**Product: robot laser welding station**

**Who needs it**
- Small fabrication shops and training workshops that weld short batches of sheet parts. They want one unit that can be wheeled in, plugged in and taught within a day.
- Owners repair it themselves, so motors, bearings and seals must be catalogue parts.

**Work**
- 3 kW fibre laser; mostly steel, now and then aluminium, with shielding gas.
- Welds on its own worktop and on fixtures to its left and right. Swings from one side to the other in 2 s or less.
- Payload 10 kg. Horizontal reach of at least 1.25 m from the arm's first axis to the wrist centre, with all lines fitted.
- Beam stays within 0.3 mm of the seam.
- Protective window changed in 2 minutes, without realignment.

**Size and site**
- Stands in a bay 2.2 x 1.1 m with the arm at rest. Worktop no higher than 1,050 mm.
- At most 800 kg; rolls on a flat floor. Must not shift in an emergency stop at full reach; floor anchors are allowed.
- 400 V three-phase, 14 kW.
- Dust and spatter: arm to IP54.

**Must fit**
- Laser: 446 x 800 x 160 mm, 19-inch front, 55 kg. Chiller: 480 x 880 x 410 mm, 59 kg. Robot controller: 320 x 360 x 400 mm, 40 kg.
- 8 mm fibre with QBH plug; bend radius at least 200 mm where it moves, 150 mm at rest.
- Tool face ISO 9409-1-50-4-M6.
- The laser room's door switch: opening the door stops beam and arm, on two channels.

**Business**
- 60 stations a year; selling price below €95,000.
- Made by a sheet-metal and machine shop. It has no budget for moulds or press tools, and cuts spur gears but no bevel or hypoid gears.

**Design reasoning**

**What the brief asks of the arm**

Three cases size the station: holding 10 kg at full reach, stopping hard from full speed, and leading a stiff fibre to a moving head. I estimate the upper arm at 20 kg, elbow 25, forearm 10 and wrist 4. With lines fitted and the payload centred at the tool face, the shoulder must then hold 9.81 x (20 x 0.29 + 25 x 0.61 + 10 x 0.97 + 4 x 1.25 + 10 x 1.36) = 484 N m.

**One cabinet, with the arm on its lid**

| Choice | Alternative | Why it loses |
|---|---|---|
| Chiller and controller end to end, laser above the chiller | All three in one stack | 160 + 410 + 400 = 970 mm; on a floor 185 mm up, that passes the 1,050 mm worktop limit |
| Arm and equipment in one unit | Rack beside a table | The 483 mm rack front leaves 617 mm of the 1.1 m bay for table and arm |
| Own arm from catalogue drives | Complete bought arm | Its joint parts come from one supplier; owners want catalogue spares |
| Fibre outside the arm | Fibre through the wrist | A 90 degree bend of radius 200 needs 200 mm on each side of the joint; the flange is 100 mm from it |
| Waist motor beside the axis | Motor on the axis | It would block the central cable way |

The cabinet is 850 x 1,680 mm, with its top at 930 mm. The arm stands at the rear, so the worktop lies in front of it. Four castors rated at 250 kg each move the station. At work it stands on M20 feet, and the wheels hang 3 mm clear.

**Reach and links**

The shoulder is 150 mm ahead of the waist, the upper arm is 600 mm, and the forearm runs 640 mm along a line 200 mm above the elbow. Straight, that gives 150 + 600 + √(640² + 200²) = 1,421 mm. The lines limit the elbow to -50 degrees, 22.6 degrees short of straight, which leaves 1,396 mm.

**Six drives**

| Axis | Needed, N m | Motor x ratio, before losses | Rated / peak, N m |
|---|---|---|---|
| J1 waist | acceleration only | 6.4 x 116 = 742 | 490 / 1,225 |
| J2 shoulder | 484 | 6.4 x 121 = 774 | 490 / 1,225 |
| J3 elbow | about 160 | 2.4 x 121 = 290 | 230 / 610 |
| J4 roll | 25, for 10 kg at 255 mm | 1.27 x 52.9 = 67 | 60 / 140 |
| J5 bend | 25, for 10 kg at 255 mm | 0.64 x 60 = 38 | 25 / 50 |
| J6 flange | 14, for 10 kg at 143 mm | 0.64 x 44.7 = 29 | 14 / 24 |

J1 to J3 use bought cycloidal reducers with their own main bearings. J4 has three spur stages, which the shop can hob. J5 and J6 need right-angle drives, so their hypoid sets and mitre gears are bought. Their motors sit in the forearm; on the wrist, each would add 105 mm and 1.15 kg beyond the joint. Teeth, keys and bearings set the wrist's ratings, and the amplifiers are limited to suit.

**Keeping the fibre gently bent**

A 50 mm conduit carries fibre, water, gas and signals from the rear panel to a clamp above the head. It slides through a flared guide and three holders, and a hanging loop of radius 220 behind the cabinet gives and takes length. The controller holds J1 within 90 degrees each way and J3 above -50. The arm's own cables rise through a tube of 42 mm bore at the waist; those for J3 to J6 loop round the shoulder and enter the elbow. The wrist's motor leads pass the hollow roll shaft.

**A head that can be cleaned**

Two galvanometer mirrors wobble the beam; a 250 mm lens puts the focus 130 mm beyond the nozzle, away from spatter. A seam sensor looks ahead. The protective glass lies in a wedge drawer held by one screw; it rides up a 7 degree ramp and meets its O-ring in the last 3 mm only, so the ring is hardly dragged. An air knife blows across below it.

**Materials and processes at 60 a year**

| Pieces | Material | Process | What that asks of the shape |
|---|---|---|---|
| Frame | S235 tube, mostly 60 x 60 x 4 | sawn, drilled, welded | straight members, rivet nuts |
| Door, side panels | DC01, 1.5 mm | laser and brake | folded edges for stiffness |
| Worktop, arm pad | S235, 15 and 30 mm | plasma, drilled | M16 threads in the pad |
| Base; turret | cast iron; ductile iron | sand cast, milled | 1.5 degree draft, milled pads |
| Upper arm, elbow, forearm | A356, heat-treated to T6 | sand cast, milled | cored rooms, bosses under threads |
| Wrist housings, head blocks | 6061-T6 | milled | bores reached from few sides |
| Spur gears | 16MnCr5 | hobbed, case-hardened | ground bores or journals |
| Shafts, flanges | C45 | turned, ground where seals run | hardened tracks |
| Motor covers | ASA, PA12 | printed, sintered | 3 to 4 mm walls |

Price decides two of these. An upper arm milled from solid starts as a block of about 780 x 205 x 75 mm, or 32 kg; a casting needs only a pattern and a core box. Printed covers need no mould, which 60 sets a year would hardly repay.

**Holding it down**

J2's peak is worst with the arm upright, when it also pushes the shoulder sideways with about 1.3 kN, 450 mm up. With the arm's offset weight, that tilts the foot with 1,225 + 585 + 100 = about 1,900 N m. On a 290 mm bolt square that is worst over a corner: 1,900 / (√2 x 0.29) = 4.6 kN in one M16. J1's peak of 1,225 N m tries to spin the whole station, so every foot takes a floor anchor.

**Building and servicing it**

1. Weld and coat the frame; fit feet, castors, floor, chiller, controller, shelf and laser.
2. Fit electrics, panels and worktop.
3. Build the arm upward from the base, closing each motor cover once its motor is in and wired, then pull the harness.
4. Grease and fill the gear rooms, run in, test the brakes, and store the zeros and the controller's limits on reach, poses and power.
5. Fit head, conduit and fibre; fill the water loops and prove the stop circuit.

The roll motor leaves through a hatch in the elbow, the wrist motors through one in the forearm.

**Check against the brief**

| Target | Verdict |
|---|---|
| 3 kW laser, equipment fits | Met: 880 + 360 = 1,240 mm of the 1,520 mm between end uprights; 483 mm front in 726 mm; laser's top at 801 mm, under rails at 835 mm |
| Steel; some aluminium | Steel to be tested in still air. Aluminium missed without gas from the fixture: the nozzle is 130 mm away. The head needs an argon tube that ends beside the seam. A plain branch from the nozzle's gallery, through a 3 mm fitting beside twelve 2.5 mm jets, would get only 3² / (3² + 12 x 2.5²) = 11% of the gas, so the tube's feed, bore and place have to be worked out and tested; it may cost access in corners |
| Worktop and both sides | Met: J1 turns 90 degrees each way; the worktop's far corners are 1,415 mm from the waist, and the beam reaches 1,396 + 124 = 1,520 mm |
| Side to side in 2 s | Met by calculation: 180 / 230 s plus about 0.3 s to accelerate, with the arm's power capped, = 1.1 s |
| Payload 10 kg | To be tested: at full reach J2's rated 490 N m holds 10 kg only up to about 60 mm beyond the tool face, and links 2% heavier than estimated, or the conduit's weight and pull, left out here, use that up. J5's 25 N m must also carry the wrist body, so 10 kg has to sit nearer than 255 mm. The first station's links and conduit are weighed, and the controller cuts the reach to suit the load; 146 mm less still gives 1.25 m |
| Reach 1.25 m | Met: 1.396 m |
| Beam within 0.3 mm | Missed at the worst place: about 1.8 mrad of gear play at J4 x 444 mm = 0.80 mm when it reverses with the wrist bent square and the head turned sideways. J5's gears add about 0.75 mrad x 444 mm = 0.33 mm and J6's about 2 mrad x 124 mm = 0.25 mm, so a better J4 reducer alone wouldn't do. J1 to J3 add their reducers' lost motion: at J1 a usual 1 arcminute is 0.29 mrad x 1,520 mm = 0.44 mm. So the wobble mirrors also steer the beam back by what the head's camera sees of the seam, to be tested |
| Window in 2 minutes | To be tested |
| Running within a day | To be timed, with anchoring, water and teaching |
| Bay 2.2 x 1.1 m | Met: 1.95 m long; 0.95 m wide with castor pedals out on both sides |
| Worktop 1,050 mm | Met: 930 mm |
| 800 kg, rolls | To be weighed: 740 kg is an estimate, only 60 kg under the limit; castors carry 1,000 kg |
| Emergency stop | To be tested, anchored: at the floor J2's stop tilts the station with 1,225 + 1,300 x 1.38 + 100 = about 3,100 N m, and its weight holds only 740 x 9.81 x 0.388 = 2,800 N m. The anchors' pull has to be worked out first |
| 400 V, 14 kW | Met for the continuous load: 9 + 2 + 2.3 + 0.3 = 13.6 kW. The arm's short peaks would go beyond it, so the controller caps them at what the other loads leave: 14 - 9 - 2.3 - 0.3 = 2.4 kW |
| IP54 | Not shown: the elbow cap and shoulder cover have 5 mm vents, and no rating is set for the motors and plugs behind. Those must be IP54 themselves, or the vents closed and the motors' heat worked out; then to be tested |
| Fibre bends | Rest bends met at 150 mm. Moving bends missed: guides and loop keep 200 mm at the conduit's middle, but free spans along the arm fall to an estimated 170 mm. The holders must be resited, to be tried until every pose keeps 200 mm at the fibre, which can lie about 20 mm inside the conduit's middle; the flares of guide and holders need that wider radius too; a longer conduit would only slide back and hang lower in the loop |
| Tool face | Met for threads, pilot and dowel; the outside is 75 mm, where the standard has 63 mm. Will the buyer fit any tool that needs the 63? |
| Room interlock | To be tested; two channels provided |
| Catalogue spares | Met for motors, bearings and seals |
| Price | Not costed: parts and labour have to be added up against €95,000 before release; castings from patterns, printed covers and catalogue drives serve it |

Three more limits remain. The conduit costs the arm its poses over the back. With the arm folded back, the loop may touch the floor, where someone can trip on it; the controller bars those poses too. The hard stops catch an overrun at teaching speed (0.5 x 61 x (0.25 / 1.5)² = 0.85 J, or 0.3 kN over 3 mm); after a full-speed crash, bush and screw are replaced. They must stop the loaded arm from full speed, and that is missed: at full reach, links and payload give J1 about 61 kg m², and 0.5 x 61 x (4.0 rad/s)² = about 490 J. Over the 3 mm of its buffer that is about 160 kN, far too much for one M10 screw. Buffers, bushes and screws have to be sized for that energy, with a longer stroke.

To the buyer: the model that follows doesn't have the stronger hard stops, the resited conduit holders, the wider flares of guide and holders or the argon tube. I won't release it until these are put right, the arm's sealing is settled, the anchors' pull is worked out, the price is added up, the beam's steering has passed its test and the controller's limits are set.

design.py (build123d, millimetres) builds the pieces and their assembly, and ends with product, the parts list, where each made piece names the folder of its shop programs. Its other words: bodies: what moves as one, the first standing still; joins: how the copies of a body hold; joints: a tree, each at 0 in the pose drawn; stops: copies that meet at the end of a range; couples: gears, screws, belts and cables; cables: drawn only; order: each copy with the way it comes from, and how far; show: about six seconds of the product at work; yearly: how many are made in a year; spec: the ratings, loads, sizes and flows of such a product; drives: what moves each axis; tools: tool points with their payload; tolerances: datums, sizes and fits that matter, by piece. Part 1 of 7:

FILE: design.py
"""Robot laser welding station: a cabinet with laser, chiller and controls, and a six-axis hollow-wrist arm that carries a wobble head."""

import functools
import math
from bisect import bisect
from collections import namedtuple
from itertools import accumulate

from build123d import *


# ---------------------------------------------------------------- modelling aids

ADD, CUT, KEEP = Mode.ADD, Mode.SUBTRACT, Mode.INTERSECT
TURNS = {"+Z": (0, 0, 0), "-Z": (180, 0, 0), "+X": (0, 90, 0), "-X": (0, -90, 0), "+Y": (-90, 0, 0), "-Y": (90, 0, 0)}
PITCH = {3: 0.5, 4: 0.7, 5: 0.8, 6: 1.0, 8: 1.25, 10: 1.5, 12: 1.75, 16: 2.0, 20: 2.5}
CLEARANCE = {3: 3.4, 4: 4.5, 5: 5.5, 6: 6.6, 8: 9, 10: 11, 12: 13.5, 16: 17.5}
CAP_HEAD = {3: 5.5, 4: 7, 5: 8.5, 6: 10, 8: 13, 10: 16, 12: 18, 16: 24}
COUNTERBORE = {3: 6.5, 4: 8, 5: 10, 6: 11, 8: 15, 10: 18, 12: 20, 16: 26}
SOCKET = {3: 2.5, 4: 3, 5: 4, 6: 5, 8: 6, 10: 8, 12: 10, 16: 14}
LOW_SOCKET = {3: 2, 4: 2.5, 5: 3, 6: 4, 8: 5}
CAP, BUTTON, FLAT = "ISO4762", "ISO7380", "ISO10642"
DRAFT = 1.5  # of all castings
LEAD = 0.5  # lead-in chamfer of seats and shaft ends
TIGHT, SNUG, BOND = 0.025, 0.008, 0.03  # interference of a pressed wheel and of a bearing's journal; play of a keyed gear that is bonded on
# A journal that enters a seated bearing with nothing behind its inner ring is ground to the bore's size, a push fit, so that no press force passes the balls.
SLIP = 0.04  # play of a pilot, taken off the spigot
CLAMP = 0.2  # a bearing ring stands so far proud of its seat, so that the screws bear on it at its smallest width
SHIM = 0.3  # the middle one of a set of ground shims
DOWEL_D, DOWEL_L = 4, 12
DOWEL_SLIP = 0.03  # a stock oversize reamer, for the holes of a piece that slips onto two pins, or onto a pin and a pilot
CLINCH = {4: (5.4, 7.9, 2), 6: (8.7, 11, 4)}  # a clinch nut's shank, body and height
RIVET_NUT = {6: (9, 13.5), 8: (11, 15)}  # a rivet nut's hole, and its length when set
RIVET_HEAD, RIVET_NECK = 1.5, 7  # depths of its countersunk head, and of the neck before its thread
CORD, CORD_ROOM = 1.5, 1.15  # all O-rings, and the room of those that seal on a face: 23 % squeeze
HERE = Location()


def sin(angle):
    return math.sin(math.radians(angle))


def cos(angle):
    return math.cos(math.radians(angle))


def lean(height):
    """What a cast wall loses to its draft over that height."""
    return height * sin(DRAFT) / cos(DRAFT)


def seat(way, x=0, y=0, z=0, spin=0):
    """A place whose own z points that way."""
    return Pos(x, y, z) * Rot(*TURNS[way]) * Rot(0, 0, spin)


def bent(place, radius, angle):
    """Where an arc ends that leaves a place along its z, and bends toward its x."""
    return place * Pos(radius, 0, 0) * Rot(0, angle, 0) * Pos(-radius, 0, 0)


def circle_of(place, diameter, angles, first=0):
    """Places on a bolt circle: a count, or a list of angles."""
    if isinstance(angles, int):
        angles = [first + k * 360 / angles for k in range(angles)]
    return [place * Pos(diameter / 2 * cos(a), diameter / 2 * sin(a)) for a in angles]


def corners(u, v):
    return [(su * u, sv * v) for su in (-1, 1) for sv in (-1, 1)]


def oblong(u0, u1, v0, v1, corner=0):
    return [(u0, v0, corner), (u1, v0, corner), (u1, v1, corner), (u0, v1, corner)]


def segments(points):
    """Lines (a, None, b) and arcs (a, middle, b) round points (u, v, corner). A corner above 0 is a radius, below 0 a chamfer."""
    spots, bends = [Vector(p[0], p[1]) for p in points], []
    for k, p in enumerate(points):
        here, size = spots[k], p[2] if len(p) > 2 else 0
        back, on = (spots[k - 1] - here).normalized(), (spots[(k + 1) % len(spots)] - here).normalized()
        half = math.acos(max(-1, min(1, back.dot(on)))) / 2
        reach = size / math.tan(half) if size > 0 else -size
        middle = here + (back + on).normalized() * (size / math.sin(half) - size) if size > 0 else None
        bends.append((here + back * reach, middle, here + on * reach))
    out = []
    for bend, following in zip(bends, bends[1:] + bends[:1]):
        out += [s for s in (bend, (bend[2], None, following[0])) if (s[2] - s[0]).length > 1e-6]
    return out


def sketch(points):
    return Face(Wire([Edge.make_three_point_arc(a, m, b) if m else Edge.make_line(a, b) for a, m, b in segments(points)]))


def across(axis, level):
    """The sketch plane at that level of an axis. Its coordinates are (y, z), (x, z) or (x, y)."""
    return {"X": Plane.YZ.offset(level), "Y": Plane.XZ.offset(-level), "Z": Plane.XY.offset(level)}[axis]


def prism(axis, points, start, end, mode=ADD, taper=0):
    """An outline extruded along an axis; with a taper it narrows from start to end."""
    way = Vector(*(float(axis == a) for a in "XYZ")) * math.copysign(1, end - start)
    face = across(axis, start) * sketch(points)
    face = face if face.normal_at().dot(way) > 0 else -face
    return extrude(face, abs(end - start), dir=way, taper=taper, mode=mode)


def drafted(axis, points, low, parting, high, mode=ADD):
    """A cast prism that is widest at the parting."""
    halves = [prism(axis, points, parting, end, Mode.PRIVATE, DRAFT) for end in (low, high)]
    add(halves[0].fuse(halves[1]), mode=mode)


def block(x0, x1, y0, y1, z0, z1, mode=ADD):
    prism("Z", oblong(x0, x1, y0, y1), z0, z1, mode)


def turned(profile, places=(HERE,), mode=ADD):
    """A profile of (diameter, z, corner) revolved about the z axis of each place."""
    solid = Solid.revolve(Plane.XZ * sketch([(p[0] / 2, *p[1:]) for p in profile]), 360, Axis.Z)
    add([solid.moved(place) for place in ([places] if isinstance(places, Location) else places)], mode=mode)


def rod(diameter, start, end, places=(HERE,), mode=ADD):
    turned([(0, start), (diameter, start), (diameter, end), (0, end)], places, mode)


def round_bend(diameter, radius, angle, mode=ADD):
    """A rod along the arc of bent(), from the origin."""
    revolve(Face(Wire.make_circle(diameter / 2)), Axis((radius, 0, 0), (0, 1, 0)), angle, mode=mode)


def boss(diameter, height, places=(HERE,), mode=ADD):
    """A cast boss that narrows along its z."""
    turned([(0, 0), (diameter, 0), (diameter - 2 * lean(height), height), (0, height)], places, mode)


def bore(diameter, depth, places=(HERE,), above=0):
    """A seat with its lead-in, sunk from z = 0 of each place."""
    mouth = [(diameter + 2 * LEAD, above), (0, above)] if above else [(0, 0)]
    turned([(0, -depth), (diameter, -depth), (diameter, -LEAD), (diameter + 2 * LEAD, 0), *mouth], places, CUT)


def tapped_hole(size, depth, places=(HERE,), through=False):
    """A thread from z = 0 of each place; a blind one has its drilled run-out and point."""
    core, floor = size - PITCH[size], depth + 2 * PITCH[size]
    end = [(0, -depth)] if through else [(core, -depth), (core, -floor), (0, -floor - 0.182 * core)]
    turned([(0, 0), (size, 0), (size, -depth), *end], places, CUT)


class Bolts(namedtuple("Bolts", "kind size length grip seats")):
    """One bolted joint. Each seat lies under a head, in the frame of its link; grip is what the screws pass before their thread bites."""

    def within(self, own):
        return [own.inverse() * place for place in self.seats]

    def clear(self, own=HERE, sunk=0, depth=None):
        """Clearance holes in the piece that stands at own, counterbored if the heads are sunk."""
        hole, depth = CLEARANCE[self.size], depth or self.grip
        if self.kind == FLAT:
            top = [(hole, (hole - 2.24 * self.size) / 2), (2.24 * self.size, 0), (0, 0)]
        else:
            top = [(hole, 0), (COUNTERBORE[self.size], 0), (COUNTERBORE[self.size], sunk), (0, sunk)] if sunk else [(hole, 0), (0, 0)]
        turned([(0, -depth), (hole, -depth), *top], self.within(own), CUT)

    def tap(self, own=HERE, through=0, above=0):
        """Their threads: blind, or through a wall of that thickness."""
        depth = through or self.length - self.grip + 1.5 * PITCH[self.size]
        tapped_hole(self.size, depth + above, [place * Pos(0, 0, above - self.grip) for place in self.within(own)], bool(through))

    def threads(self, own=HERE):
        """The same threads, as a bought part lists them."""
        ends = (-self.grip, -self.length - 1.5 * PITCH[self.size])
        return [thread(False, self.size, *(tuple((place * Pos(0, 0, z)).position) for z in ends)) for place in self.within(own)]


class Dowels(namedtuple("Dowels", "seats slip", defaults=[0])):
    """The pins that locate one joint. Each seat lies in the joint's face; its z points from the piece that grips the pin to the one that slips on."""

    def within(self, own):
        return [own.inverse() * place for place in self.seats]

    def ream(self, side, own=HERE, through=0):
        """Their holes on that side of the face: blind, or through a wall of that thickness."""
        depth = through or DOWEL_L / 2 + 1.5
        floor = depth + (0 if through else 0.182 * DOWEL_D)
        diameter = DOWEL_D + (self.slip if side > 0 else 0)
        turned([(0, 0), (diameter, 0), (diameter, side * depth), (0, side * floor)], self.within(own), CUT)


def grease_port(size, depth, place):
    """A plug's thread in a cast face, drilled on into a gear room."""
    core, thread_end = size - PITCH[size], -size - 2
    turned([(0, 0.5), (size, 0.5), (size, thread_end), (core, thread_end), (core, -depth), (0, -depth)], place, CUT)


def zero_mark(place):
    """Two of these line up across each joint at its zero. They find the motor's turn, and its encoder the rest"""
    turned([(0, 0.5), (2, 0.5), (2, -1), (0, -1.36)], place, CUT)


def thread(male, size, start, end, pitch=None):
    return {"male": male, "d": size, "pitch": pitch or PITCH[size], "from": list(start), "to": list(end)}


def blend(part, axis, level, radius, where=lambda point: True):
    """Fillets the hollow edges of a casting that lie at a level."""
    edges = [edge for edge in part.edges() if all(abs(tuple(edge.position_at(t))["XYZ".index(axis)] - level) < 1e-4 for t in (0, 0.5, 1))]
    fillet([edge for edge in edges if edge.is_interior and where(edge.center())], radius)


def shrunk(solid, wall):
    """The room inside a convex, faceted cover."""
    room = solid
    for face in solid.faces():
        room = room.split(Plane(face.center() - face.normal_at() * wall, z_dir=face.normal_at()), Keep.BOTTOM)
    return room


def faceted(points):
    return ConvexPolyhedron(points, mode=Mode.PRIVATE).solid()


# Of each gear, in modules. The centres are fixed, so a pair's backlash covers the play of its seats and the teeth's growth in hardening: 0.06 to 0.1 mm in the wrist's trains. Only the bought mitres are lapped.
BACKLASH, MOTOR_BACKLASH, STAGE_BACKLASH, ROLL_BACKLASH, LAPPED = 0.06, 0.05, 0.03, 0.025, 0.005
Gear = namedtuple("Gear", "module teeth backlash", defaults=[BACKLASH])


def tip(gear):
    return gear.module * (gear.teeth + 2)


def centres(a, b):
    return a.module * (a.teeth + b.teeth) / 2


def flank(module, teeth, radius, backlash):
    """Half the angle that a 20 degree involute tooth spans at that radius."""
    pressure = math.acos(min(1, module * teeth / 2 * cos(20) / radius))
    involute = lambda a: math.tan(a) - a
    return (math.pi / 2 - backlash) / teeth + involute(math.radians(20)) - involute(pressure)


def cut_teeth(gear, start, end):
    """Hobbed tooth gaps, with a tooth on the x axis."""
    m, pitch = gear.module, gear.module * gear.teeth / 2
    root, half = pitch - 1.25 * m, math.pi / gear.teeth
    radii = [pitch + m * k for k in (-0.85, -0.55, -0.25, 0.1, 0.5, 1.1)]
    side = [Vector(r * math.cos(a), r * math.sin(a), start) for r in radii for a in [half - flank(m, gear.teeth, r, gear.backlash)]]
    blend = Vector(root + 0.11 * m, side[0].Y - 0.17 * m, start)
    foot = Vector(root, max(side[0].Y - 0.45 * m, 0.05 * m), start)
    other = lambda p: Vector(p.X, -p.Y, p.Z)
    gap = [Edge.make_spline([other(p) for p in side[::-1]]), Edge.make_three_point_arc(other(side[0]), other(blend), other(foot)), Edge.make_line(other(foot), foot), Edge.make_three_point_arc(foot, blend, side[0]), Edge.make_spline(side),
           Edge.make_line(side[-1], other(side[-1]).rotate(Axis.Z, 360 / gear.teeth))]
    outline = Wire([edge.rotate(Axis.Z, (k + 0.5) * 360 / gear.teeth) for k in range(gear.teeth) for edge in gap])
    add(Solid.extrude(Face(Wire.make_circle(pitch + 3 * m, Plane.XY.offset(start)), [outline]), (0, 0, end - start)), mode=CUT)


def meshed(spin, gear, mate, line):
    """The spin at which a mate, seen from the gear at the angle line, falls into its teeth."""
    return line + 180 + 180 / mate.teeth - (spin - line) * gear.teeth / mate.teeth


Key = namedtuple("Key", "width height depth length")  # depth: in the shaft


def keyway_top(key, shaft):
    return shaft / 2 - key.depth + key.height + 0.2


def keyway(key, shaft, start, end):
    block(0, keyway_top(key, shaft), -key.width / 2, key.width / 2, start, end, CUT)


def key_shape(key, shaft, middle, mode=ADD):
    """A round-ended key, or its seat, on the x side of a shaft along z."""
    floor = shaft / 2 - key.depth
    prism("X", oblong(-key.width / 2, key.width / 2, middle - key.length / 2, middle + key.length / 2, key.width / 2), floor, floor + key.height, mode)


def section(x, y0, y1, z0, z1, n, mid, slope):
    """The outline across X at x: y0 to y1 wide at height mid, z0 to z1 high. n is its fullness above and below. Both halves lean in from mid by slope."""
    y, half, edges = (y0 + y1) / 2, (y1 - y0) / 2, []
    for high, power in zip((z1 - mid, z0 - mid), n):
        slant = min(slope * abs(high), 0.6 * half)
        turns = [k * math.pi / 400 for k in range(401)]
        rise = [abs(math.sin(t)) ** (2 / power) if 0 < k < 400 else 0 for k, t in enumerate(turns)]
        fine = [Vector(x, y + (half - slant * r) * math.copysign(abs(math.cos(t)) ** (2 / power), math.cos(t)), mid + high * r) for t, r in zip(turns, rise)]
        run = [0, *accumulate((b - a).length for a, b in zip(fine, fine[1:]))]
        spots = [(bisect(run, s := run[-1] * k / 16) - 1, s) for k in range(1, 16)]
        points = [fine[0], *(fine[i] + (fine[i + 1] - fine[i]) * ((s - run[i]) / (run[i + 1] - run[i])) for i, s in spots), fine[-1]]
        ways = [Vector(0, -slant, way * high).normalized() * (run[-1] / 16) for way in (1, -1)]
        edges.append(Edge.make_spline(points, ways, parameters=list(range(17)), scale=False))
    return Wire(edges)


def even(rows, count=20):
    """Rows at even steps, on curves that pass through the given ones and never overshoot them."""
    steps = [b[0] - a[0] for a, b in zip(rows, rows[1:])]
    rates = [[(v - u) / h for u, v in zip(a, b)] for a, b, h in zip(rows, rows[1:], steps)]
    slopes = [rates[0], *([2 * p * q / (p + q) if p * q > 0 else 0 for p, q in zip(a, b)] for a, b in zip(rates, rates[1:])), rates[-1]]
    out = []
    for i in range(count):
        s, k = i * sum(steps) / (count - 1), 0
        while k < len(steps) - 1 and s > steps[k]:
            s, k = s - steps[k], k + 1
        t, h = s / steps[k], steps[k]
        out.append([(1 + 2 * t) * (1 - t) ** 2 * a + t * (1 - t) ** 2 * h * p + t * t * (3 - 2 * t) * b + t * t * (t - 1) * h * q for a, b, p, q in zip(rows[k], rows[k + 1], slopes[k], slopes[k + 1])])
    return out


def body(rows, fullness, mid, at, wall=0.0):
    """A smooth cast body through rows (x, y0, y1, z0, z1), parted at mid; with a wall, the room inside it."""
    rows = [(x, y0 + wall, y1 - wall, z0 + wall, z1 - wall) for x, y0, y1, z0, z1 in even(rows)]
    return Solid.make_loft([at * section(*row, fullness, mid, lean(2)) for row in rows])


# ---------------------------------------------------------------- main sizes

WIDTH, LENGTH, TOP, UNDER = 850, 1680, 930, 125  # cabinet, and its top and underside above the floor
ARM_Y = 510  # the waist axis behind the cabinet's middle
SHOULDER_X, SHOULDER_Z = 150, 450
UPPER_ARM, ELBOW_RISE, FOREARM, FLANGE = 600, 200, 640, 100
POSE = {"J1": 0, "J2": 22.5, "J3": 39.5, "J4": 8, "J5": 38, "J6": 0}  # from upright upper arm and level forearm; pitch counts forward and down
# J3 counts from the upper arm: with J2's share, the forearm covers 445 degrees and more against the floor.
# These are the bare arm's ranges. With head and conduit on, the controller narrows the wrist's, keeps J1 within 90 each way, where the conduit is clear of the base, and J3 over -50, where the conduit bends gently between its holders.
RANGE = {"J1": (-170, 170), "J2": (-90, 160), "J3": (-198, 92), "J4": (-190, 190), "J5": (-190, 190), "J6": (-360, 360)}
HEAD_AXIS = (10, 124)  # the beam, beside and in front of the flange's axis

# Frames of the links: x forward, y to the arm's left, z up.
BASE = Pos(0, ARM_Y, TOP) * Rot(0, 0, -90)
TURRET = BASE * Rot(0, 0, POSE["J1"])
UPPER = TURRET * Pos(SHOULDER_X, 0, SHOULDER_Z) * Rot(0, POSE["J2"], 0)
ELBOW = UPPER * Pos(0, 0, UPPER_ARM) * Rot(0, POSE["J3"], 0)
FORE = ELBOW * Pos(0, 0, ELBOW_RISE) * Rot(POSE["J4"], 0, 0)
WRIST = FORE * Pos(FOREARM, 0, 0) * Rot(0, POSE["J5"], 0)
TOOL = WRIST * Pos(FLANGE, 0, 0) * Rot(POSE["J6"], 0, 0)
HEAD = TOOL * Pos(0, *HEAD_AXIS)

# ---------------------------------------------------------------- standard parts


@functools.cache
def make_screw(kind, size, length):
    with BuildPart() as screw:
        shank = [(0, -length), (size, -length, -0.08 * size)]
        if kind == CAP:
            top, key = size, SOCKET[size]
            turned([*shank, (size, 0), (CAP_HEAD[size], 0), (CAP_HEAD[size], top, -0.1 * size), (0, top)])
        elif kind == BUTTON:
            top, key = 0.55 * size, LOW_SOCKET[size]
            head = 1.9 * size if size < 6 else 1.75 * size
            turned([*shank, (size, 0), (head, 0), (head, 0.08 * size), (0.9 * head, 0.22 * size), (0.45 * head, top), (0, top)])
        else:
            top, key = 0, LOW_SOCKET[size]
            turned([*shank, (size, -0.62 * size), (2.24 * size, 0), (0, 0)])
        prism("Z", hexagon(key), top, top - 0.4 * size, CUT)
    return screw.part


def make_set_screw(size, length):
    with BuildPart() as screw:
        turned([(0, -length), (size, -length, -0.1 * size), (size, 0), (0, 0)])
        prism("Z", hexagon(size / 2), 0, -0.4 * size, CUT)
    return screw.part


def make_clinch_nut(size):
    shank, outside, height = CLINCH[size]
    with BuildPart() as nut:
        turned([(size, -0.9), (shank, -0.9), (shank, 0), (outside, 0), (outside, height), (size, height)])
    return nut.part


def make_rivet_nut(size):
    """As set, flush in the wall of a tube."""
    hole, length = RIVET_NUT[size]
    with BuildPart() as nut:
        turned([(size + 1, 0), (hole + 2 * RIVET_HEAD, 0), (hole, -RIVET_HEAD), (hole, -length), (size, -length), (size, -RIVET_NECK), (size + 1, -RIVET_NECK)])
    return nut.part


def hexagon(flats):
    return [(flats / 2 / cos(30) * cos(a), flats / 2 / cos(30) * sin(a)) for a in range(0, 360, 60)]


def make_ring(inside, outside, height):
    """A washer, spacer or sleeve that stands on z = 0."""
    with BuildPart() as ring:
        turned([(inside, 0), (outside, 0), (outside, height), (inside, height)])
    return ring.part


def make_nut(size, flats, height):
    with BuildPart() as nut:
        prism("Z", hexagon(flats), 0, height)
        rod(size, 0, height, mode=CUT)
    return nut.part


def make_weld_nut(size, flats, height):
    with BuildPart() as nut:
        prism("Z", oblong(-flats / 2, flats / 2, -flats / 2, flats / 2, 1), 0, height)
        chamfer(nut.faces().sort_by(Axis.Z)[0].edges(), LEAD)
        rod(size, 0, height, mode=CUT)
    return nut.part


def make_dowel(diameter, length):
    with BuildPart() as dowel:
        turned([(0, 0), (diameter, 0, -LEAD), (diameter, length, -LEAD), (0, length)])
    return dowel.part


def make_key(key, shaft):
    with BuildPart() as piece:
        key_shape(key, shaft, 0)
    return piece.part


Bearing = namedtuple("Bearing", "name bore outside width grams")
B686 = Bearing("BEARING 686", 6, 13, 5, 2.7)
B688 = Bearing("BEARING 688", 8, 16, 5, 4)
B698 = Bearing("BEARING 698", 8, 19, 6, 7)
B6801 = Bearing("sealed ball bearing 6801-2RS, 12 x 21 x 5", 12, 21, 5, 6)
B6000 = Bearing("BEARING 6000", 10, 26, 8, 19)
B7201 = Bearing("sealed and greased angular contact ball bearing 7201 B-2RS, 12 x 32 x 10, for pairing with preload, 7.6 kN", 12, 32, 10, 36)
J4_BEARING = Bearing("sealed angular contact ball bearing 71812, 60 x 78 x 10", 60, 78, 10, 105)
J5_BEARING = Bearing("crossed roller bearing 45 x 70 x 10, split outer ring, 8.6 kN", 45, 70, 10, 150)
J6_BEARING = Bearing("crossed roller bearing 70 x 86 x 8, thin section, 10.2 kN", 70, 86, 8, 100)


def tight_seat(bearing):
    """The N7 bore that an outer ring is pressed into."""
    return round(bearing.outside - 0.01, 2)


def make_bearing_ring(bearing, outer):
    """One ring on z = 0."""
    depth, middle, edge = bearing.outside - bearing.bore, bearing.width / 2, bearing.outside if outer else bearing.bore
    land, track = bearing.bore + depth * (0.37 if outer else 0.32), bearing.bore + 0.7 * depth + 0.1 * outer
    ridge = [(land, middle + depth / 8), (track, middle), (land, middle - depth / 8)] if bearing.bore > 20 else []
    with BuildPart() as ring:
        turned([(land, 0), (edge, 0, -0.3 * outer), (edge, bearing.width, -0.3 * outer), (land, bearing.width), *ridge])
    return ring.part


def make_lock_nut(size, flats, height, collar):
    with BuildPart() as nut:
        prism("Z", hexagon(flats), 0, height)
        turned([(size, height), (0.94 * flats, height), (0.8 * flats, height + collar), (size, height + collar)])
        rod(size, 0, height, mode=CUT)
    return nut.part


def make_o_ring(inside):
    with BuildPart() as ring:
        Torus((inside + CORD) / 2, CORD / 2)
    return ring.part


def make_shaft_seal(inside, outside, width):
    with BuildPart() as seal:
        turned([(outside, 0), (outside, width), (inside + 2, width), (inside, 2), (inside + 2, 2), (inside + 3.5, width - 1.2), (outside - 2.4, width - 1.2), (outside - 2.4, 0)])
    return seal.part


def make_grease_nipple():
    """DIN 71412 A, M6."""
    with BuildPart() as nipple:
        turned([(0, -5.5), (6, -5.5), (6, 3), (4, 6), (6.5, 8), (4, 10), (0, 10)])
        prism("Z", hexagon(7), 0, 3)
    return nipple.part


# AC servo motors. The flange's face is z = 0 and the shaft points to +z
Servo = namedtuple("Servo", "name frame length flange pilot spigot circle screw shaft reach key grams tapped")
LARGE_KEY, MID_KEY, SMALL_KEY = Key(6, 6, 3.5, 16), Key(5, 5, 3, 16), Key(4, 4, 2.5, 8)
LARGE_SERVO = Servo("AC servo motor 400 V 2 kW, 6.4 N m, 5000 rpm, with 24 V brake, absolute encoder and shaft seal", 130, 190, 12, 110, 5, 145, 8, 22, 44, LARGE_KEY, 8200, False)
ELBOW_SERVO = Servo("AC servo motor 400 V 750 W, 2.4 N m, 5000 rpm, with 24 V brake, absolute encoder and shaft seal", 80, 135, 8, 70, 3, 90, 6, 16, 35, MID_KEY, 3000, False)
ROLL_SERVO = Servo("AC servo motor 400 V 400 W, 1.27 N m, 6000 rpm, with 24 V brake, absolute encoder and shaft seal", 60, 130, 10, 50, 3, 70, 5, 11, 25, SMALL_KEY, 1600, False)
WRIST_SERVO = Servo("AC servo motor 400 V 200 W, 0.64 N m, 6000 rpm, with 24 V brake, absolute encoder, shaft seal and tapped flange", 60, 105, 10, 50, 3, 70, 4, 11, 25, SMALL_KEY, 1150, True)
ENCODER_LENGTH, PLUG_D = 22, 11


def servo_brake_z(servo):
    return -0.6 * servo.length


def servo_section(servo):
    return oblong(-servo.frame / 2, servo.frame / 2, -servo.frame / 2, servo.frame / 2, -0.1 * servo.frame)


def servo_flutes(servo, start, end):
    """Corner flutes that let a driver reach the flange's screws."""
    if not servo.tapped:
        rod(2.4 * servo.screw, start, end, circle_of(HERE, servo.circle, 4, 45), CUT)
        rod(3.4 * servo.screw, start, end, circle_of(HERE, servo.circle + 2 * servo.screw, 4, 45), CUT)


def make_servo_stator(servo):
    back = servo_brake_z(servo)
    with BuildPart() as stator:
        prism("Z", servo_section(servo), back, 0)
        rod(servo.pilot - SLIP, 0, servo.spigot)
        servo_flutes(servo, back, -servo.flange)
        rod(servo.screw if servo.tapped else CLEARANCE[servo.screw], -servo.flange, 0, circle_of(HERE, servo.circle, 4, 45), CUT)
        rod(0.5 * servo.frame + 1, back + 4, -servo.flange, mode=CUT)
        rod(servo.shaft + 0.1, back, servo.spigot, mode=CUT)
    return stator.part


def make_servo_brake(servo):
    front, back = servo_brake_z(servo), ENCODER_LENGTH - servo.length
    with BuildPart() as brake:
        prism("Z", servo_section(servo), back, front)
        servo_flutes(servo, back, front)
        rod(0.6 * servo.frame + 1, front - 11, front - 5, mode=CUT)
        rod(servo.shaft + 0.1, back, front, mode=CUT)
    return brake.part


def servo_plugs(servo):
    """Power and brake, then encoder."""
    return [seat("+X", 0.45 * servo.frame, side * PLUG_D * 0.6, ENCODER_LENGTH / 2 - servo.length) for side in (-1, 1)]


def make_servo_encoder(servo):
    back, front = -servo.length, ENCODER_LENGTH - servo.length
    with BuildPart() as encoder:
        turned([(0, back), (0.68 * servo.frame, back, 4), (0.68 * servo.frame, front), (0, front)])
        rod(PLUG_D, -0.25 * servo.frame, 0, servo_plugs(servo))
        rod(0.4 * servo.frame + 1, back + 6, front, mode=CUT)
    return encoder.part


def make_servo_rotor(servo):
    """Shaft with its key, magnets, brake disc and code wheel."""
    brake, back = servo_brake_z(servo), 8 - servo.length
    with BuildPart() as rotor:
        turned([(0, back), (servo.shaft, back), (servo.shaft, servo.reach, -LEAD), (0, servo.reach)])
        rod(0.5 * servo.frame, brake + 4.1, -servo.flange - 0.1)
        rod(0.6 * servo.frame, brake - 10, brake - 6)
        rod(0.4 * servo.frame, back, back + 2)
        key_shape(servo.key, servo.shaft, servo.reach - 2 - servo.key.length / 2)
    return rotor.part


def servo_bolts(servo, place, length, grip=None):
    """Through the motor's flange from behind, or into it from the front through a wall of that grip."""
    heads = place * Pos(0, 0, grip) if servo.tapped else place * seat("-Z", 0, 0, -servo.flange)
    return Bolts(CAP, servo.screw, length, grip or servo.flange, circle_of(heads, servo.circle, 4, 45))


# ---------------------------------------------------------------- base and waist, J1

FOOT, FOOT_H, FOOT_BOLTS = 340, 25, 290  # the arm's foot: four M16 on a square
PEDESTAL_BACK, PEDESTAL_SIDE, PEDESTAL_TOP, BASE_WALL = -126, 152, 205, 7
PEDESTAL = [(PEDESTAL_BACK, -PEDESTAL_SIDE, 16), (108, -PEDESTAL_SIDE, 16), (154, -55, 16), (154, 55, 16), (108, PEDESTAL_SIDE, 16), (PEDESTAL_BACK, PEDESTAL_SIDE, 16)]
BASE_ROOM = [(x - math.copysign(BASE_WALL, x), y - math.copysign(BASE_WALL, y) * (abs(y) > 100), 10) for x, y, _ in PEDESTAL]
DECK, DECK_UNDER, LEDGE = 245, 224, 225  # the reducer's face, the roof under it, the stop's face
NECK_D, NECK_Z = 222, 305  # the waist reducer's case, and its top
J1_PILOT, J1_SPIGOT, J1_SLEEVE, J1_BORE = 100, 191, 64, 50
J1_GEAR, J1_PINION, J1_RATIO = Gear(2, 74), Gear(2, 22), 34.5  # 116 : 1 in all
J1_GEAR_Z, J1_GEAR_W = 318, 16
J1_OFFSET = centres(J1_GEAR, J1_PINION)
STOP_RADIUS, BUSH_D, BUSH_H, BUFFER_D = 144, 20, 18, 26  # the hard stops of J1 and J2: a steel bush in a polyurethane sleeve
BASE_REAR = seat("-X", PEDESTAL_BACK, 0, FOOT_H) * Rot(0, DRAFT, 0)  # x runs up the rear wall
BASE_LEFT = seat("+Y", 0, PEDESTAL_SIDE, FOOT_H) * Rot(DRAFT, 0, 0)  # y runs down the left wall
CONNECTOR_PLATE = BASE_REAR * Pos(110, 0, 0)
CONNECTOR_T, BASE_WINDOW, PLUG_Y = 3, (36, 116), (96, -70)
BASE_PLUGS = [CONNECTOR_PLATE * Pos(0, y, CONNECTOR_T) for y in PLUG_Y]
BATTERY = BASE_LEFT * Pos(-50, -95, 0)
J1_REDUCER = Pos(0, 0, DECK)
J1_SPIN = 0
J1_PINION_SPIN = meshed(J1_SPIN, J1_GEAR, J1_PINION, 180)

BASE_BOLTS = Bolts(CAP, 16, 50, 23, [Pos(x, y, 8) for x, y in corners(FOOT_BOLTS / 2, FOOT_BOLTS / 2)])
J1_SHAFT_BOLTS = Bolts(CAP, 10, 60, 46, circle_of(Pos(0, 0, DECK + 46), 135, 8, 22.5))
J1_GEAR_BOLTS = Bolts(CAP, 5, 16, 10, circle_of(Pos(0, 0, J1_GEAR_Z + 10), 76, 6))
STOP_H, STOP_TOP = 31, 330
STOP_BOLTS = Bolts(CAP, 8, 45, STOP_H, [Pos(133, y, LEDGE + STOP_H) for y in (-34, 34)])
GUARD_WASHER_T, PLUG_HOLES = 2, corners(17.45, 17.45)
GUARD_SCREWS = Bolts(BUTTON, 6, 16, 6, [Pos(154, y, FOOT_H + 6) for y in (-102, 102)])
CONNECTOR_SCREWS = Bolts(BUTTON, 5, 10, CONNECTOR_T, [CONNECTOR_PLATE * Pos(x, y, CONNECTOR_T) for x in (-45, 45) for y in (-105, 0, 105)])
PLUG_SCREWS = Bolts(CAP, 3, 6, 3, [plug * Pos(x, y, 3) for plug in BASE_PLUGS for x, y in PLUG_HOLES])
BATTERY_SCREWS = Bolts(BUTTON, 4, 10, 3, [BATTERY * Pos(x, 0, 3) for x in (-48, 48)])


def base_blank():
    """The base as cast, without its room."""
    with BuildPart() as blank:
        prism("Z", oblong(-FOOT / 2, FOOT / 2, -FOOT / 2, FOOT / 2, -12), 0, FOOT_H, taper=DRAFT)
        prism("Z", PEDESTAL, FOOT_H, PEDESTAL_TOP, taper=DRAFT)
        blend(blank, "Z", FOOT_H, 2.5)
        with BuildPart(mode=Mode.PRIVATE) as roof:
            prism("Z", PEDESTAL, FOOT_H, DECK, taper=DRAFT)
            turned([(0, PEDESTAL_TOP - 10), (400, PEDESTAL_TOP - 10), (NECK_D + 4, DECK), (0, DECK)], mode=KEEP)
        add(roof.part)
        prism("Z", oblong(100, 148, -44, 44, 6), PEDESTAL_TOP, DECK, taper=DRAFT)
    return blank.part


def base_room():
    with BuildPart() as room:
        prism("Z", BASE_ROOM, FOOT_H, DECK_UNDER, taper=DRAFT)
        prism("Z", BASE_ROOM, FOOT_H, -FOOT_H)
        turned([(0, -FOOT_H), (380, -FOOT_H), (380, PEDESTAL_TOP - 16), (NECK_D - 16, DECK_UNDER, 12), (0, DECK_UNDER)], mode=KEEP)
        fillet([edge for edge in room.edges() if edge.geom_type in (GeomType.HYPERBOLA, GeomType.BSPLINE)], 6)
        prism("Y", [(112, DECK), (112, 200, 8), (160, 170), (160, DECK)], -46, 46, CUT)  # metal under the stop
        add(prism("Z", oblong(-BASE_WINDOW[0], BASE_WINDOW[0], -BASE_WINDOW[1], BASE_WINDOW[1], 12), -20, 1, Mode.PRIVATE).moved(CONNECTOR_PLATE))
    return room.part


def make_base():
    with BuildPart() as base:
        add(base_blank())
        add(base_room(), mode=CUT)
        block(114, 170, -110, 110, LEDGE, DECK, CUT)
        for x, y in ((FOOT / 2, 0), (-FOOT / 2, 0), (0, FOOT / 2), (0, -FOOT / 2)):  # reliefs between the four pads
            prism("Z", oblong(x - 80, x + 80, y - 80, y + 80, 12), 0, 5, CUT)
        bore(J1_PILOT, 6, J1_REDUCER)
        rod(J1_SLEEVE, 200, DECK, mode=CUT)
        J1_SHAFT_BOLTS.tap(through=DECK - DECK_UNDER)
        STOP_BOLTS.tap()
        BASE_BOLTS.clear(sunk=FOOT_H, depth=8)
        GUARD_SCREWS.tap()
        CONNECTOR_SCREWS.tap(through=BASE_WALL + 1)
        BATTERY_SCREWS.tap(through=BASE_WALL + 1)
        rod(9, -BASE_WALL - 1, 0, BATTERY, CUT)
    return base.part


GUARD_WALL, GUARD_RIM, GUARD_TOP = 4, 205, 315


def make_base_guard():
    """An open tray round the front of the base, with a tall cheek on the side of the cable loop."""
    floor = [(-60, -170), (150, -170), (185, -120), (185, 125), (108, 150), (-60, 150)]
    knee = [(-60, -170), (152, -170), (197, -122), (197, 110), (108, 150), (-60, 150)]
    rim = [(-60, -172), (176, -172), (215, -122), (215, 100), (108, 150), (-60, 150)]
    cheek = [(165, -172, 245), (140, -172, 285), (100, -172, GUARD_TOP), (-60, -172, GUARD_TOP), (195, -122, 245), (165, -122, 285), (125, -122, GUARD_TOP), (-60, 150, GUARD_TOP), (108, 150, GUARD_TOP)]
    skin = faceted([(x, y, z) for plan, z in ((floor, FOOT_H), (knee, 48), (rim, GUARD_RIM)) for x, y in plan] + cheek)
    with BuildPart() as guard:
        add(skin)
        add(shrunk(skin, GUARD_WALL), mode=CUT)
        block(-70, 230, -122, 160, GUARD_RIM, GUARD_TOP, CUT)
        block(-70, 100, -167, 160, GUARD_RIM, GUARD_TOP, CUT)
        prism("Z", [(-70, -156), (111, -156), (157, -56), (157, 56), (111, 153), (-70, 153)], FOOT_H, GUARD_RIM + 1, CUT)
        block(-70, -55, -180, 0, FOOT_H, GUARD_TOP, CUT)
        prism("Z", [(100, 130), (118, 130), (118, 144), (160, 144), (160, 160), (100, 160)], FOOT_H, GUARD_TOP, CUT)
        GUARD_SCREWS.clear()
    return guard.part


WAIST_STOP = Pos(135, 0, LEDGE)
STOP_MARK = Pos(-15, 0, STOP_H)


def make_waist_stop():
    """The turret's buffer meets its post 1 degree beyond each end of J1's range."""
    with BuildPart() as stop:
        side = [(42, 0), (42, STOP_H), (18, STOP_H, 10.5), (8, STOP_TOP - LEDGE, 3)]
        prism("X", side + [(-y, *rest) for y, *rest in side[::-1]], -20, 20)
        block(-20, -2, -42, 42, STOP_H, STOP_TOP - LEDGE, CUT)
        STOP_BOLTS.clear(WAIST_STOP)
        zero_mark(STOP_MARK)
    return stop.part


def make_connector_plate():
    with BuildPart() as plate:
        prism("Z", oblong(-54, 54, -126, 126, 6), 0, CONNECTOR_T)
        rod(38.5, 0, CONNECTOR_T, [Pos(0, y) for y in PLUG_Y], CUT)
        CONNECTOR_SCREWS.clear(CONNECTOR_PLATE)
        PLUG_SCREWS.tap(CONNECTOR_PLATE, through=CONNECTOR_T)
    return plate.part


PLUG_LENGTH, PLUG_TAIL, PLUG_ELBOW = 88, 25, (-35, 0, 70)


def make_base_socket():
    """A flanged circular socket with its keyed elbow plug, shell size 24."""
    with BuildPart() as socket:
        turned([(0, -PLUG_TAIL), (38, -PLUG_TAIL), (38, 16), (43.6, 16), (43.6, 40), (38, 40), (38, PLUG_LENGTH, 10), (0, PLUG_LENGTH)])
        rod(28, 0, -PLUG_ELBOW[0], seat("+X", *PLUG_ELBOW))
        prism("Z", oblong(-22.25, 22.25, -22.25, 22.25, 4), 0, 3)
        rod(CLEARANCE[3], 0, 3, [Pos(x, y) for x, y in PLUG_HOLES], CUT)
    return socket.part


def make_battery_box():
    with BuildPart() as box:
        prism("Z", oblong(-54, 54, -12, 12, 6), 0, 3)
        prism("X", [(-36, 0), (36, 0), (36, 23, 12), (0, 19), (-36, 23, 12)], -40, 40)  # two pairs of cells
        BATTERY_SCREWS.clear(BATTERY)
    return box.part


def main_bearing(diameter, z, gap):
    return [(diameter + gap, z - 6), (diameter + 8 + gap, z - 2), (diameter + 8 + gap, z + 2), (diameter + gap, z + 6)]


def make_waist_reducer_shaft():
    with BuildPart() as shaft:
        turned([(J1_SLEEVE + 0.2, -5), (J1_PILOT - SLIP, -5, -LEAD), (J1_PILOT - SLIP, 0), (170, 0), *main_bearing(170, 30, 0), (170, 58), (J1_SLEEVE + 0.2, 58), *main_bearing(J1_SLEEVE, 30, 0.2)[::-1]])
        J1_SHAFT_BOLTS.clear(J1_REDUCER, sunk=12)
    return shaft.part


def make_waist_reducer_case():
    top = NECK_Z - DECK
    with BuildPart() as case:
        turned([(170.2, 3), (NECK_D, 3, -2), (NECK_D, top), (J1_SPIGOT - 0.15, top), (J1_SPIGOT - 0.15, top + 5, -LEAD), (170.2, top + 5), *main_bearing(170, 30, 0.2)[::-1]])
        J1_CASE_BOLTS.tap(J1_REDUCER)
        zero_mark(seat("+X", NECK_D / 2, 0, 20))
    return case.part


def make_waist_reducer_input():
    face = J1_GEAR_Z - DECK
    with BuildPart() as sleeve:
        turned([(J1_BORE, 5), (J1_SLEEVE, 5), *main_bearing(J1_SLEEVE, 30, 0), (J1_SLEEVE, face - 12), (88, face - 12), (88, face), (60 - SLIP, face), (60 - SLIP, face + 8, -LEAD), (J1_BORE, face + 8)])
        J1_GEAR_BOLTS.tap(J1_REDUCER)
    return sleeve.part


def gear_blank(gear, hole, width):
    return [(hole, 0, -LEAD), (tip(gear), 0, -0.3), (tip(gear), width, -0.3), (hole, width, -LEAD)]


CENTRE_GEAR = gear_blank(J1_GEAR, 60, J1_GEAR_W)


def make_centre_gear():
    with BuildPart() as gear:
        turned(CENTRE_GEAR)
        cut_teeth(J1_GEAR, 0, J1_GEAR_W)
        J1_GEAR_BOLTS.clear(Pos(0, 0, J1_GEAR_Z), sunk=6)
    return gear.part


WAIST_PINION = gear_blank(J1_PINION, LARGE_SERVO.shaft + BOND, J1_GEAR_W + 2)


def make_waist_pinion():
    with BuildPart() as gear:
        turned(WAIST_PINION)
        cut_teeth(J1_PINION, 0, J1_GEAR_W + 2)
        keyway(LARGE_KEY, LARGE_SERVO.shaft, 0, J1_GEAR_W + 2)
    return gear.part


# ---------------------------------------------------------------- turret and shoulder, J2

PARTING_Z, PLATFORM_Z, MOTOR_PAD_Z, GEAR_ROOM_Z = 335, 350, 362, 337
WALL_Y, WALL_R = (-45, -15), 95  # the shoulder's wall: reducer side and motor side
CROWN_Z, WALL_STOCK, PLINTH_Z = SHOULDER_Z + WALL_R, 3, 380  # the wall is milled flat above its cast foot
TAIL_X = -175
TUBE_D, TUBE_SEAT, TUBE_L = 48, 50, 105  # the cable tube: the waist seal's track, its seat in the turret, and its length
J1_MOTOR = seat("-Z", -J1_OFFSET, 0, MOTOR_PAD_Z)
J2_MOTOR = seat("-Y", SHOULDER_X, WALL_Y[1], SHOULDER_Z, 180)
J2_REDUCER = seat("-Y", SHOULDER_X, WALL_Y[0], SHOULDER_Z)
TURRET_NIPPLE, J1_OUTLET = Pos(20, 55, PLATFORM_Z), Pos(20, -55, PLATFORM_Z)  # each gear room has an outlet, whose plug is out while it is greased
J2_OUTLET_Z = SHOULDER_Z - 20
J2_OUTLET = seat("-X", SHOULDER_X - WALL_R - lean(SHOULDER_Z - J2_OUTLET_Z), -27, J2_OUTLET_Z)
TAIL_SEAT = seat("-X", TAIL_X, 0, PARTING_Z) * Rot(0, DRAFT, 0) * Pos(13, 0, 0)

Reducer = namedtuple("Reducer", "name outside flange spigot output reach ratio grams")
SHOULDER_REDUCER = Reducer("cycloidal reducer 121 : 1, 490 N m, 1225 N m peak, with main bearings and seals", 165, 22, 136, 120, 47, 121, 7000)
ELBOW_REDUCER = Reducer("cycloidal reducer 121 : 1, 245 N m, 612 N m peak, with main bearings and seals", 133, 18, 110, 94, 46, 121, 3800)
SPIGOT_H = 11

J1_CASE_BOLTS = Bolts(CAP, 8, 40, 24, circle_of(Pos(0, 0, NECK_Z + 24), 206, [15, 45, 90, 120, -60, -90, -120]))
J1_MOTOR_BOLTS = servo_bolts(LARGE_SERVO, J1_MOTOR, 25)
J2_MOTOR_BOLTS = servo_bolts(LARGE_SERVO, J2_MOTOR, 25)
J2_CASE_BOLTS = Bolts(CAP, 6, 35, SHOULDER_REDUCER.flange, circle_of(J2_REDUCER * Pos(0, 0, SHOULDER_REDUCER.flange), 151, 12))
J1_STOP_BOLT = Bolts(CAP, 10, 30, BUSH_H, [seat("-Z", -STOP_RADIUS, 0, PARTING_Z - BUSH_H)])
COVER_WALL, COVER_R, COVER_SKIRT_Z = 4, 100, 410
COVER_SCREWS = Bolts(BUTTON, 5, 16, COVER_R - WALL_R, [seat("+Z", SHOULDER_X, -27, SHOULDER_Z + COVER_R), seat("-X", SHOULDER_X - COVER_R, -27, SHOULDER_Z + 8)])


def shoulder_wall():
    flare = lean(SHOULDER_Z - PARTING_Z)
    reach = WALL_R / cos(DRAFT) + flare
    crown = reach - lean(CROWN_Z - PARTING_Z)
    return [(SHOULDER_X - reach, PARTING_Z), (SHOULDER_X + reach, PARTING_Z), (SHOULDER_X + crown, CROWN_Z, WALL_R), (SHOULDER_X - crown, CROWN_Z, WALL_R)]


def turret_blank():
    with BuildPart() as blank:
        below = [seat("-Z", 0, 0, PARTING_Z), seat("-Z", -J1_OFFSET, 0, PARTING_Z)]
        boss(NECK_D + 2, PARTING_Z - NECK_Z, below[0])
        boss(68, PARTING_Z - NECK_Z, below[1])
        turned([(0, PARTING_Z), (NECK_D + 2, PARTING_Z), (168, PLATFORM_Z), (0, PLATFORM_Z)])
        prism("Z", oblong(40, 249, -70, 14, 8), PARTING_Z, PLATFORM_Z, taper=DRAFT)
        prism("Z", [(-30, -68, 10), (-30, 68, 10), (-162, 68, 10), (TAIL_X, 24, 6), (TAIL_X, -24, 6), (-162, -68, 10)], PARTING_Z, MOTOR_PAD_Z, taper=DRAFT)
        with BuildPart(mode=Mode.PRIVATE) as wall:
            low, high, flare = WALL_Y[0] - WALL_STOCK, WALL_Y[1] + WALL_STOCK, lean(CROWN_Z - PARTING_Z)
            prism("Y", shoulder_wall(), low - 10, high + 10)
            prism("X", [(low - flare, PARTING_Z), (high + flare, PARTING_Z), (high, CROWN_Z + 1), (low, CROWN_Z + 1)], 0, 300, KEEP)
        add(wall.part)
        for x in (54, 216):  # the shoulder's stops
            prism("Z", oblong(x, x + 30, -68, -40, 4), PLATFORM_Z - 1, MOTOR_PAD_Z, taper=DRAFT)
    return blank.part

def make_turret():
    under = seat("-Z", 0, 0, NECK_Z)
    with BuildPart() as turret:
        add(turret_blank())
        block(0, 300, WALL_Y[0] - 20, WALL_Y[0], MOTOR_PAD_Z, CROWN_Z + 1, CUT)
        block(0, 300, WALL_Y[1], WALL_Y[1] + 20, PLINTH_Z, CROWN_Z + 1, CUT)
        bore(J1_SPIGOT, 6, under)
        rod(tip(J1_GEAR) + 8, NECK_Z, GEAR_ROOM_Z, mode=CUT)
        bore(TUBE_SEAT, PLATFORM_Z - GEAR_ROOM_Z, Pos(0, 0, PLATFORM_Z))
        pad = Pos(-J1_OFFSET, 0, MOTOR_PAD_Z)
        bore(LARGE_SERVO.pilot, LARGE_SERVO.spigot + 1, pad)
        rod(tip(J1_PINION) + 6, J1_GEAR_Z - 3 - MOTOR_PAD_Z, 0, pad, CUT)
        bore(SHOULDER_REDUCER.spigot, SPIGOT_H + 1, J2_REDUCER)
        bore(LARGE_SERVO.pilot, LARGE_SERVO.spigot + 1, J2_MOTOR * seat("-Z"))
        rod(90, WALL_Y[0] - WALL_Y[1], 0, J2_REDUCER, CUT)
        J1_CASE_BOLTS.clear(sunk=MOTOR_PAD_Z - NECK_Z - J1_CASE_BOLTS.grip)
        for bolts in (J1_MOTOR_BOLTS, J2_MOTOR_BOLTS, J2_CASE_BOLTS, J1_STOP_BOLT, TAIL_HOLDER_SCREW):
            bolts.tap()
        COVER_SCREWS.tap(above=1)
        tapped_hole(6, PLATFORM_Z - GEAR_ROOM_Z, [TURRET_NIPPLE, J1_OUTLET], through=True)
        grease_port(8, 60, J2_OUTLET)
    return turret.part


TUBE_STEP, TUBE_PRESS = GEAR_ROOM_Z - PLATFORM_Z, TUBE_SEAT + 0.05
CABLE_TUBE = [(TUBE_D - 6, -TUBE_L, -LEAD), (TUBE_D - 3.5, -TUBE_L), (TUBE_D, 6 - TUBE_L), (TUBE_D, TUBE_STEP), (TUBE_PRESS, TUBE_STEP, -LEAD), (TUBE_PRESS, 0), (TUBE_D + 8, 0), (TUBE_D + 8, 5, -1), (TUBE_D - 6, 5, 2)]
WAIST_SEAL = (TUBE_D, 60, 7)  # in the centre gear, open toward the grease above it; its lip runs on the tube, whose end has the lead-in of DIN 3760
WAIST_RUNS = [(10, -12, 5), (6, -4, 15), (10, 12, 5), (6, 4, 15), (18, 0, -9)]  # diameter and place in the tube: J1's two leads, J2's two, and the harness


def make_cable_tube():
    """Keeps the harness off the turning sleeve of the waist reducer"""
    with BuildPart() as tube:
        turned(CABLE_TUBE)
    return tube.part


def make_cable_bush():
    """A slit rubber bung that grips the cables where they leave the tube"""
    with BuildPart() as bush:
        rod(TUBE_D - 5.6, -12, 2)
        for diameter, x, y in WAIST_RUNS:
            rod(diameter, -12, 2, Pos(x, y), CUT)
    return bush.part


STOP_BUSH = [(10.5, 0), (BUSH_D, 0, -LEAD), (BUSH_D, BUSH_H, -LEAD), (10.5, BUSH_H)]


def make_stop_bush():
    with BuildPart() as bush:
        turned(STOP_BUSH)
    return bush.part


def make_reducer_case(reducer, place, bolts):
    hole = reducer.output + 0.2
    with BuildPart() as case:
        turned([(hole, -SPIGOT_H), (reducer.spigot - SLIP, -SPIGOT_H, -LEAD), (reducer.spigot - SLIP, 0), (reducer.outside, 0), (reducer.outside, reducer.flange, -1), (hole, reducer.flange), *main_bearing(reducer.output, 8, 0.2)[::-1]])
        bolts.clear(place)
        zero_mark(seat("+X", reducer.outside / 2, 0, reducer.flange - 5))
    return case.part


def make_reducer_output(reducer, servo, place, bolts):
    outside, hole = reducer.output - SLIP, servo.shaft + 12
    with BuildPart() as output:
        turned([(hole, 2 - SPIGOT_H), (outside, 2 - SPIGOT_H), *main_bearing(outside, 8, 0), (outside, reducer.reach, -LEAD), (servo.shaft, reducer.reach), (servo.shaft, 24), (hole, 24)])
        bolts.tap(place)
    return output.part


def make_reducer_input(reducer, servo, motor_z):
    """The input gear, keyed and bonded on the motor's shaft."""
    start, floor = motor_z + servo.spigot + 4, motor_z + servo.reach + 1
    with BuildPart() as gear:
        turned([(servo.shaft + BOND, start), (servo.shaft + 11, start), (servo.shaft + 11, 22), (servo.shaft - 1, 22), (servo.shaft - 1, reducer.reach - 4), (0, reducer.reach - 4), (0, floor), (servo.shaft + BOND, floor)])
        keyway(servo.key, servo.shaft, start, floor)
    return gear.part


def shoulder_cover_form(wall):
    front, back, low, high = SHOULDER_X + COVER_R - wall, SHOULDER_X - COVER_R + wall, 334 + wall, SHOULDER_Z + COVER_R - wall
    end, start = 202 - wall, -35 - wall
    with BuildPart() as form:
        prism("Y", [(back, low + 70), (back + 70, low, 30 - wall), (front + 3, low, 14 - wall), (front + 3, high, 84 - wall), (back, high, 60 - wall)], start, end)
        prism("Z", [(back - 1, start), (front + 4, start), (front + 4, 116 - wall / 3, 30 - wall), (198 - wall / 2, end + 0.5, 24 - wall), (back - 1, end + 0.5, 14 - wall)], low, high, KEEP)
        prism("X", [(start, low - 1), (end - 0.5, low - 1, 16 - wall), (end - 0.5, high + 1, 34 - wall), (start, high + 1)], back - 2, front + 5, KEEP)
    return form.part


def make_shoulder_cover():
    with BuildPart() as cover:
        add(shoulder_cover_form(0))
        add(shoulder_cover_form(COVER_WALL), mode=CUT)
        rod(14, -COVER_SCREWS.grip - 1, -1, COVER_SCREWS.seats)
        prism("Y", shoulder_wall(), *WALL_Y, CUT)
        block(30, 249.5, -40, 16, 330, COVER_SKIRT_Z, CUT)
        block(249, 260, -40, 16, 330, 345, CUT)
        rod(NECK_D + 6, 330, PLATFORM_Z + 2, mode=CUT)
        block(30, 110, -40, 60, 330, COVER_SKIRT_Z, CUT)  # the motor's cables come in here
        block(40, 60, -40, -19, J2_OUTLET_Z - 8, J2_OUTLET_Z + 8, CUT)  # for the grease outlet
        for z in range(424, 485, 12):  # vents in the back
            block(40, 60, 70, 160, z - 2.5, z + 2.5, CUT)
        COVER_SCREWS.clear(depth=COVER_SCREWS.grip + 1)
    return cover.part


# ---------------------------------------------------------------- upper arm

ARM_PARTING, ARM_WALL, ARM_FULLNESS = -110, 7, (5, 3)
ARM_ROWS = [(0, -72, 72, -132, -78), (60, -88, 66, -136, -77), (150, -98, 49, -139, -77), (320, -114, 25, -141, -77), (420, -118, 17, -143, -77), (490, -104, 22, -145, -81), (550, -78, 40, -146, -93), (600, -52, 52, -146, -95)]  # height, back, front, outer, inner
ARM_LOFT = Plane((0, 0, 0), x_dir=(0, 0, 1), z_dir=(0, 1, 0))
ARM_INSIDE = (98, 515)
LOWER_HUB, UPPER_HUB = (176, -138, -75), (148, -150, -91)  # diameter, outer and inner face
RECESSES, RECESS_D = [(-42, 178), (-58, 340)], 56  # the core's prints
J3_WALL_Y = (-66, -40)
J2_OUTPUT = seat("-Y", 0, WALL_Y[0], 0)
J3_OUTPUT = seat("-Y", 0, J3_WALL_Y[0], UPPER_ARM)
J2_OUTPUT_BOLTS = Bolts(CAP, 10, 35, 20, circle_of(J2_OUTPUT * Pos(0, 0, SHOULDER_REDUCER.reach + 20), 90, 12))
J3_OUTPUT_BOLTS = Bolts(CAP, 8, 30, 18, circle_of(J3_OUTPUT * Pos(0, 0, ELBOW_REDUCER.reach + 18), 68, 12))
HUBS = [(LOWER_HUB, SHOULDER_REDUCER, J2_OUTPUT, J2_OUTPUT_BOLTS), (UPPER_HUB, ELBOW_REDUCER, J3_OUTPUT, J3_OUTPUT_BOLTS)]
WEB_STOCK, NIPPLE_BOSS = 3, 20  # each hub's web is milled, but for the boss under its grease nipple
HUB_NIPPLES = [output * Pos(0, 0, reducer.reach + bolts.grip + WEB_STOCK) for _, reducer, output, bolts in HUBS]
ARM_BUFFER = seat("+Y", -66, LOWER_HUB[2], 94)
J2_STOP_BOLT = Bolts(CAP, 10, 35, BUSH_H, [ARM_BUFFER * Pos(0, 0, BUSH_H)])
ARM_LUGS = [(-92, 215), (-100, 262)]  # tapped pads for the user's lines
BRACKET_T = 5
BRACKET_SCREWS = Bolts(FLAT, 6, 16, BRACKET_T, [seat("+Y", x, LOWER_HUB[2] + BRACKET_T, z) for x, z in ((-84, 412), (-78, 458))])
CLIP_Y, CLIP_T, HARNESS_D = -146, 1.5, 20
CLIP_SCREWS = Bolts(BUTTON, 6, 12, CLIP_T, [seat("-Y", x, CLIP_Y - CLIP_T, z) for x, z in ((-10, 150), (-28, 300), (-36, 450))])
CLIP_REACH = 24
HUB_MARKS = [seat("+X", diameter / 2 - lean(inner - 6 - ARM_PARTING), inner - 6, output.position.Z) for (diameter, _, inner), _, output, _ in HUBS]
J3_STOP, J3_BUFFER_D, J3_SPACER_H, STOP_LUG_R = (-59, -53), 24, 4, (70, 94)  # a sleeved screw head on the elbow's flank, and the lug on the upper hub that it meets


def stop_lug():
    """The buffer meets it 2 degrees beyond each end of J3's range."""
    middle = math.degrees(math.atan2(*J3_STOP))
    room = math.degrees(math.asin(J3_BUFFER_D / 2 / math.hypot(*J3_STOP))) + 2
    first, last = middle + RANGE["J3"][1] + room, middle + RANGE["J3"][0] + 360 - room
    angles = [first + k * (last - first) / 3 for k in range(4)]
    return [(r * sin(a), UPPER_ARM + r * cos(a), corner) for r, corner, turn in ((STOP_LUG_R[0], 0, 1), (STOP_LUG_R[1], 4, -1)) for a in angles[::turn]]
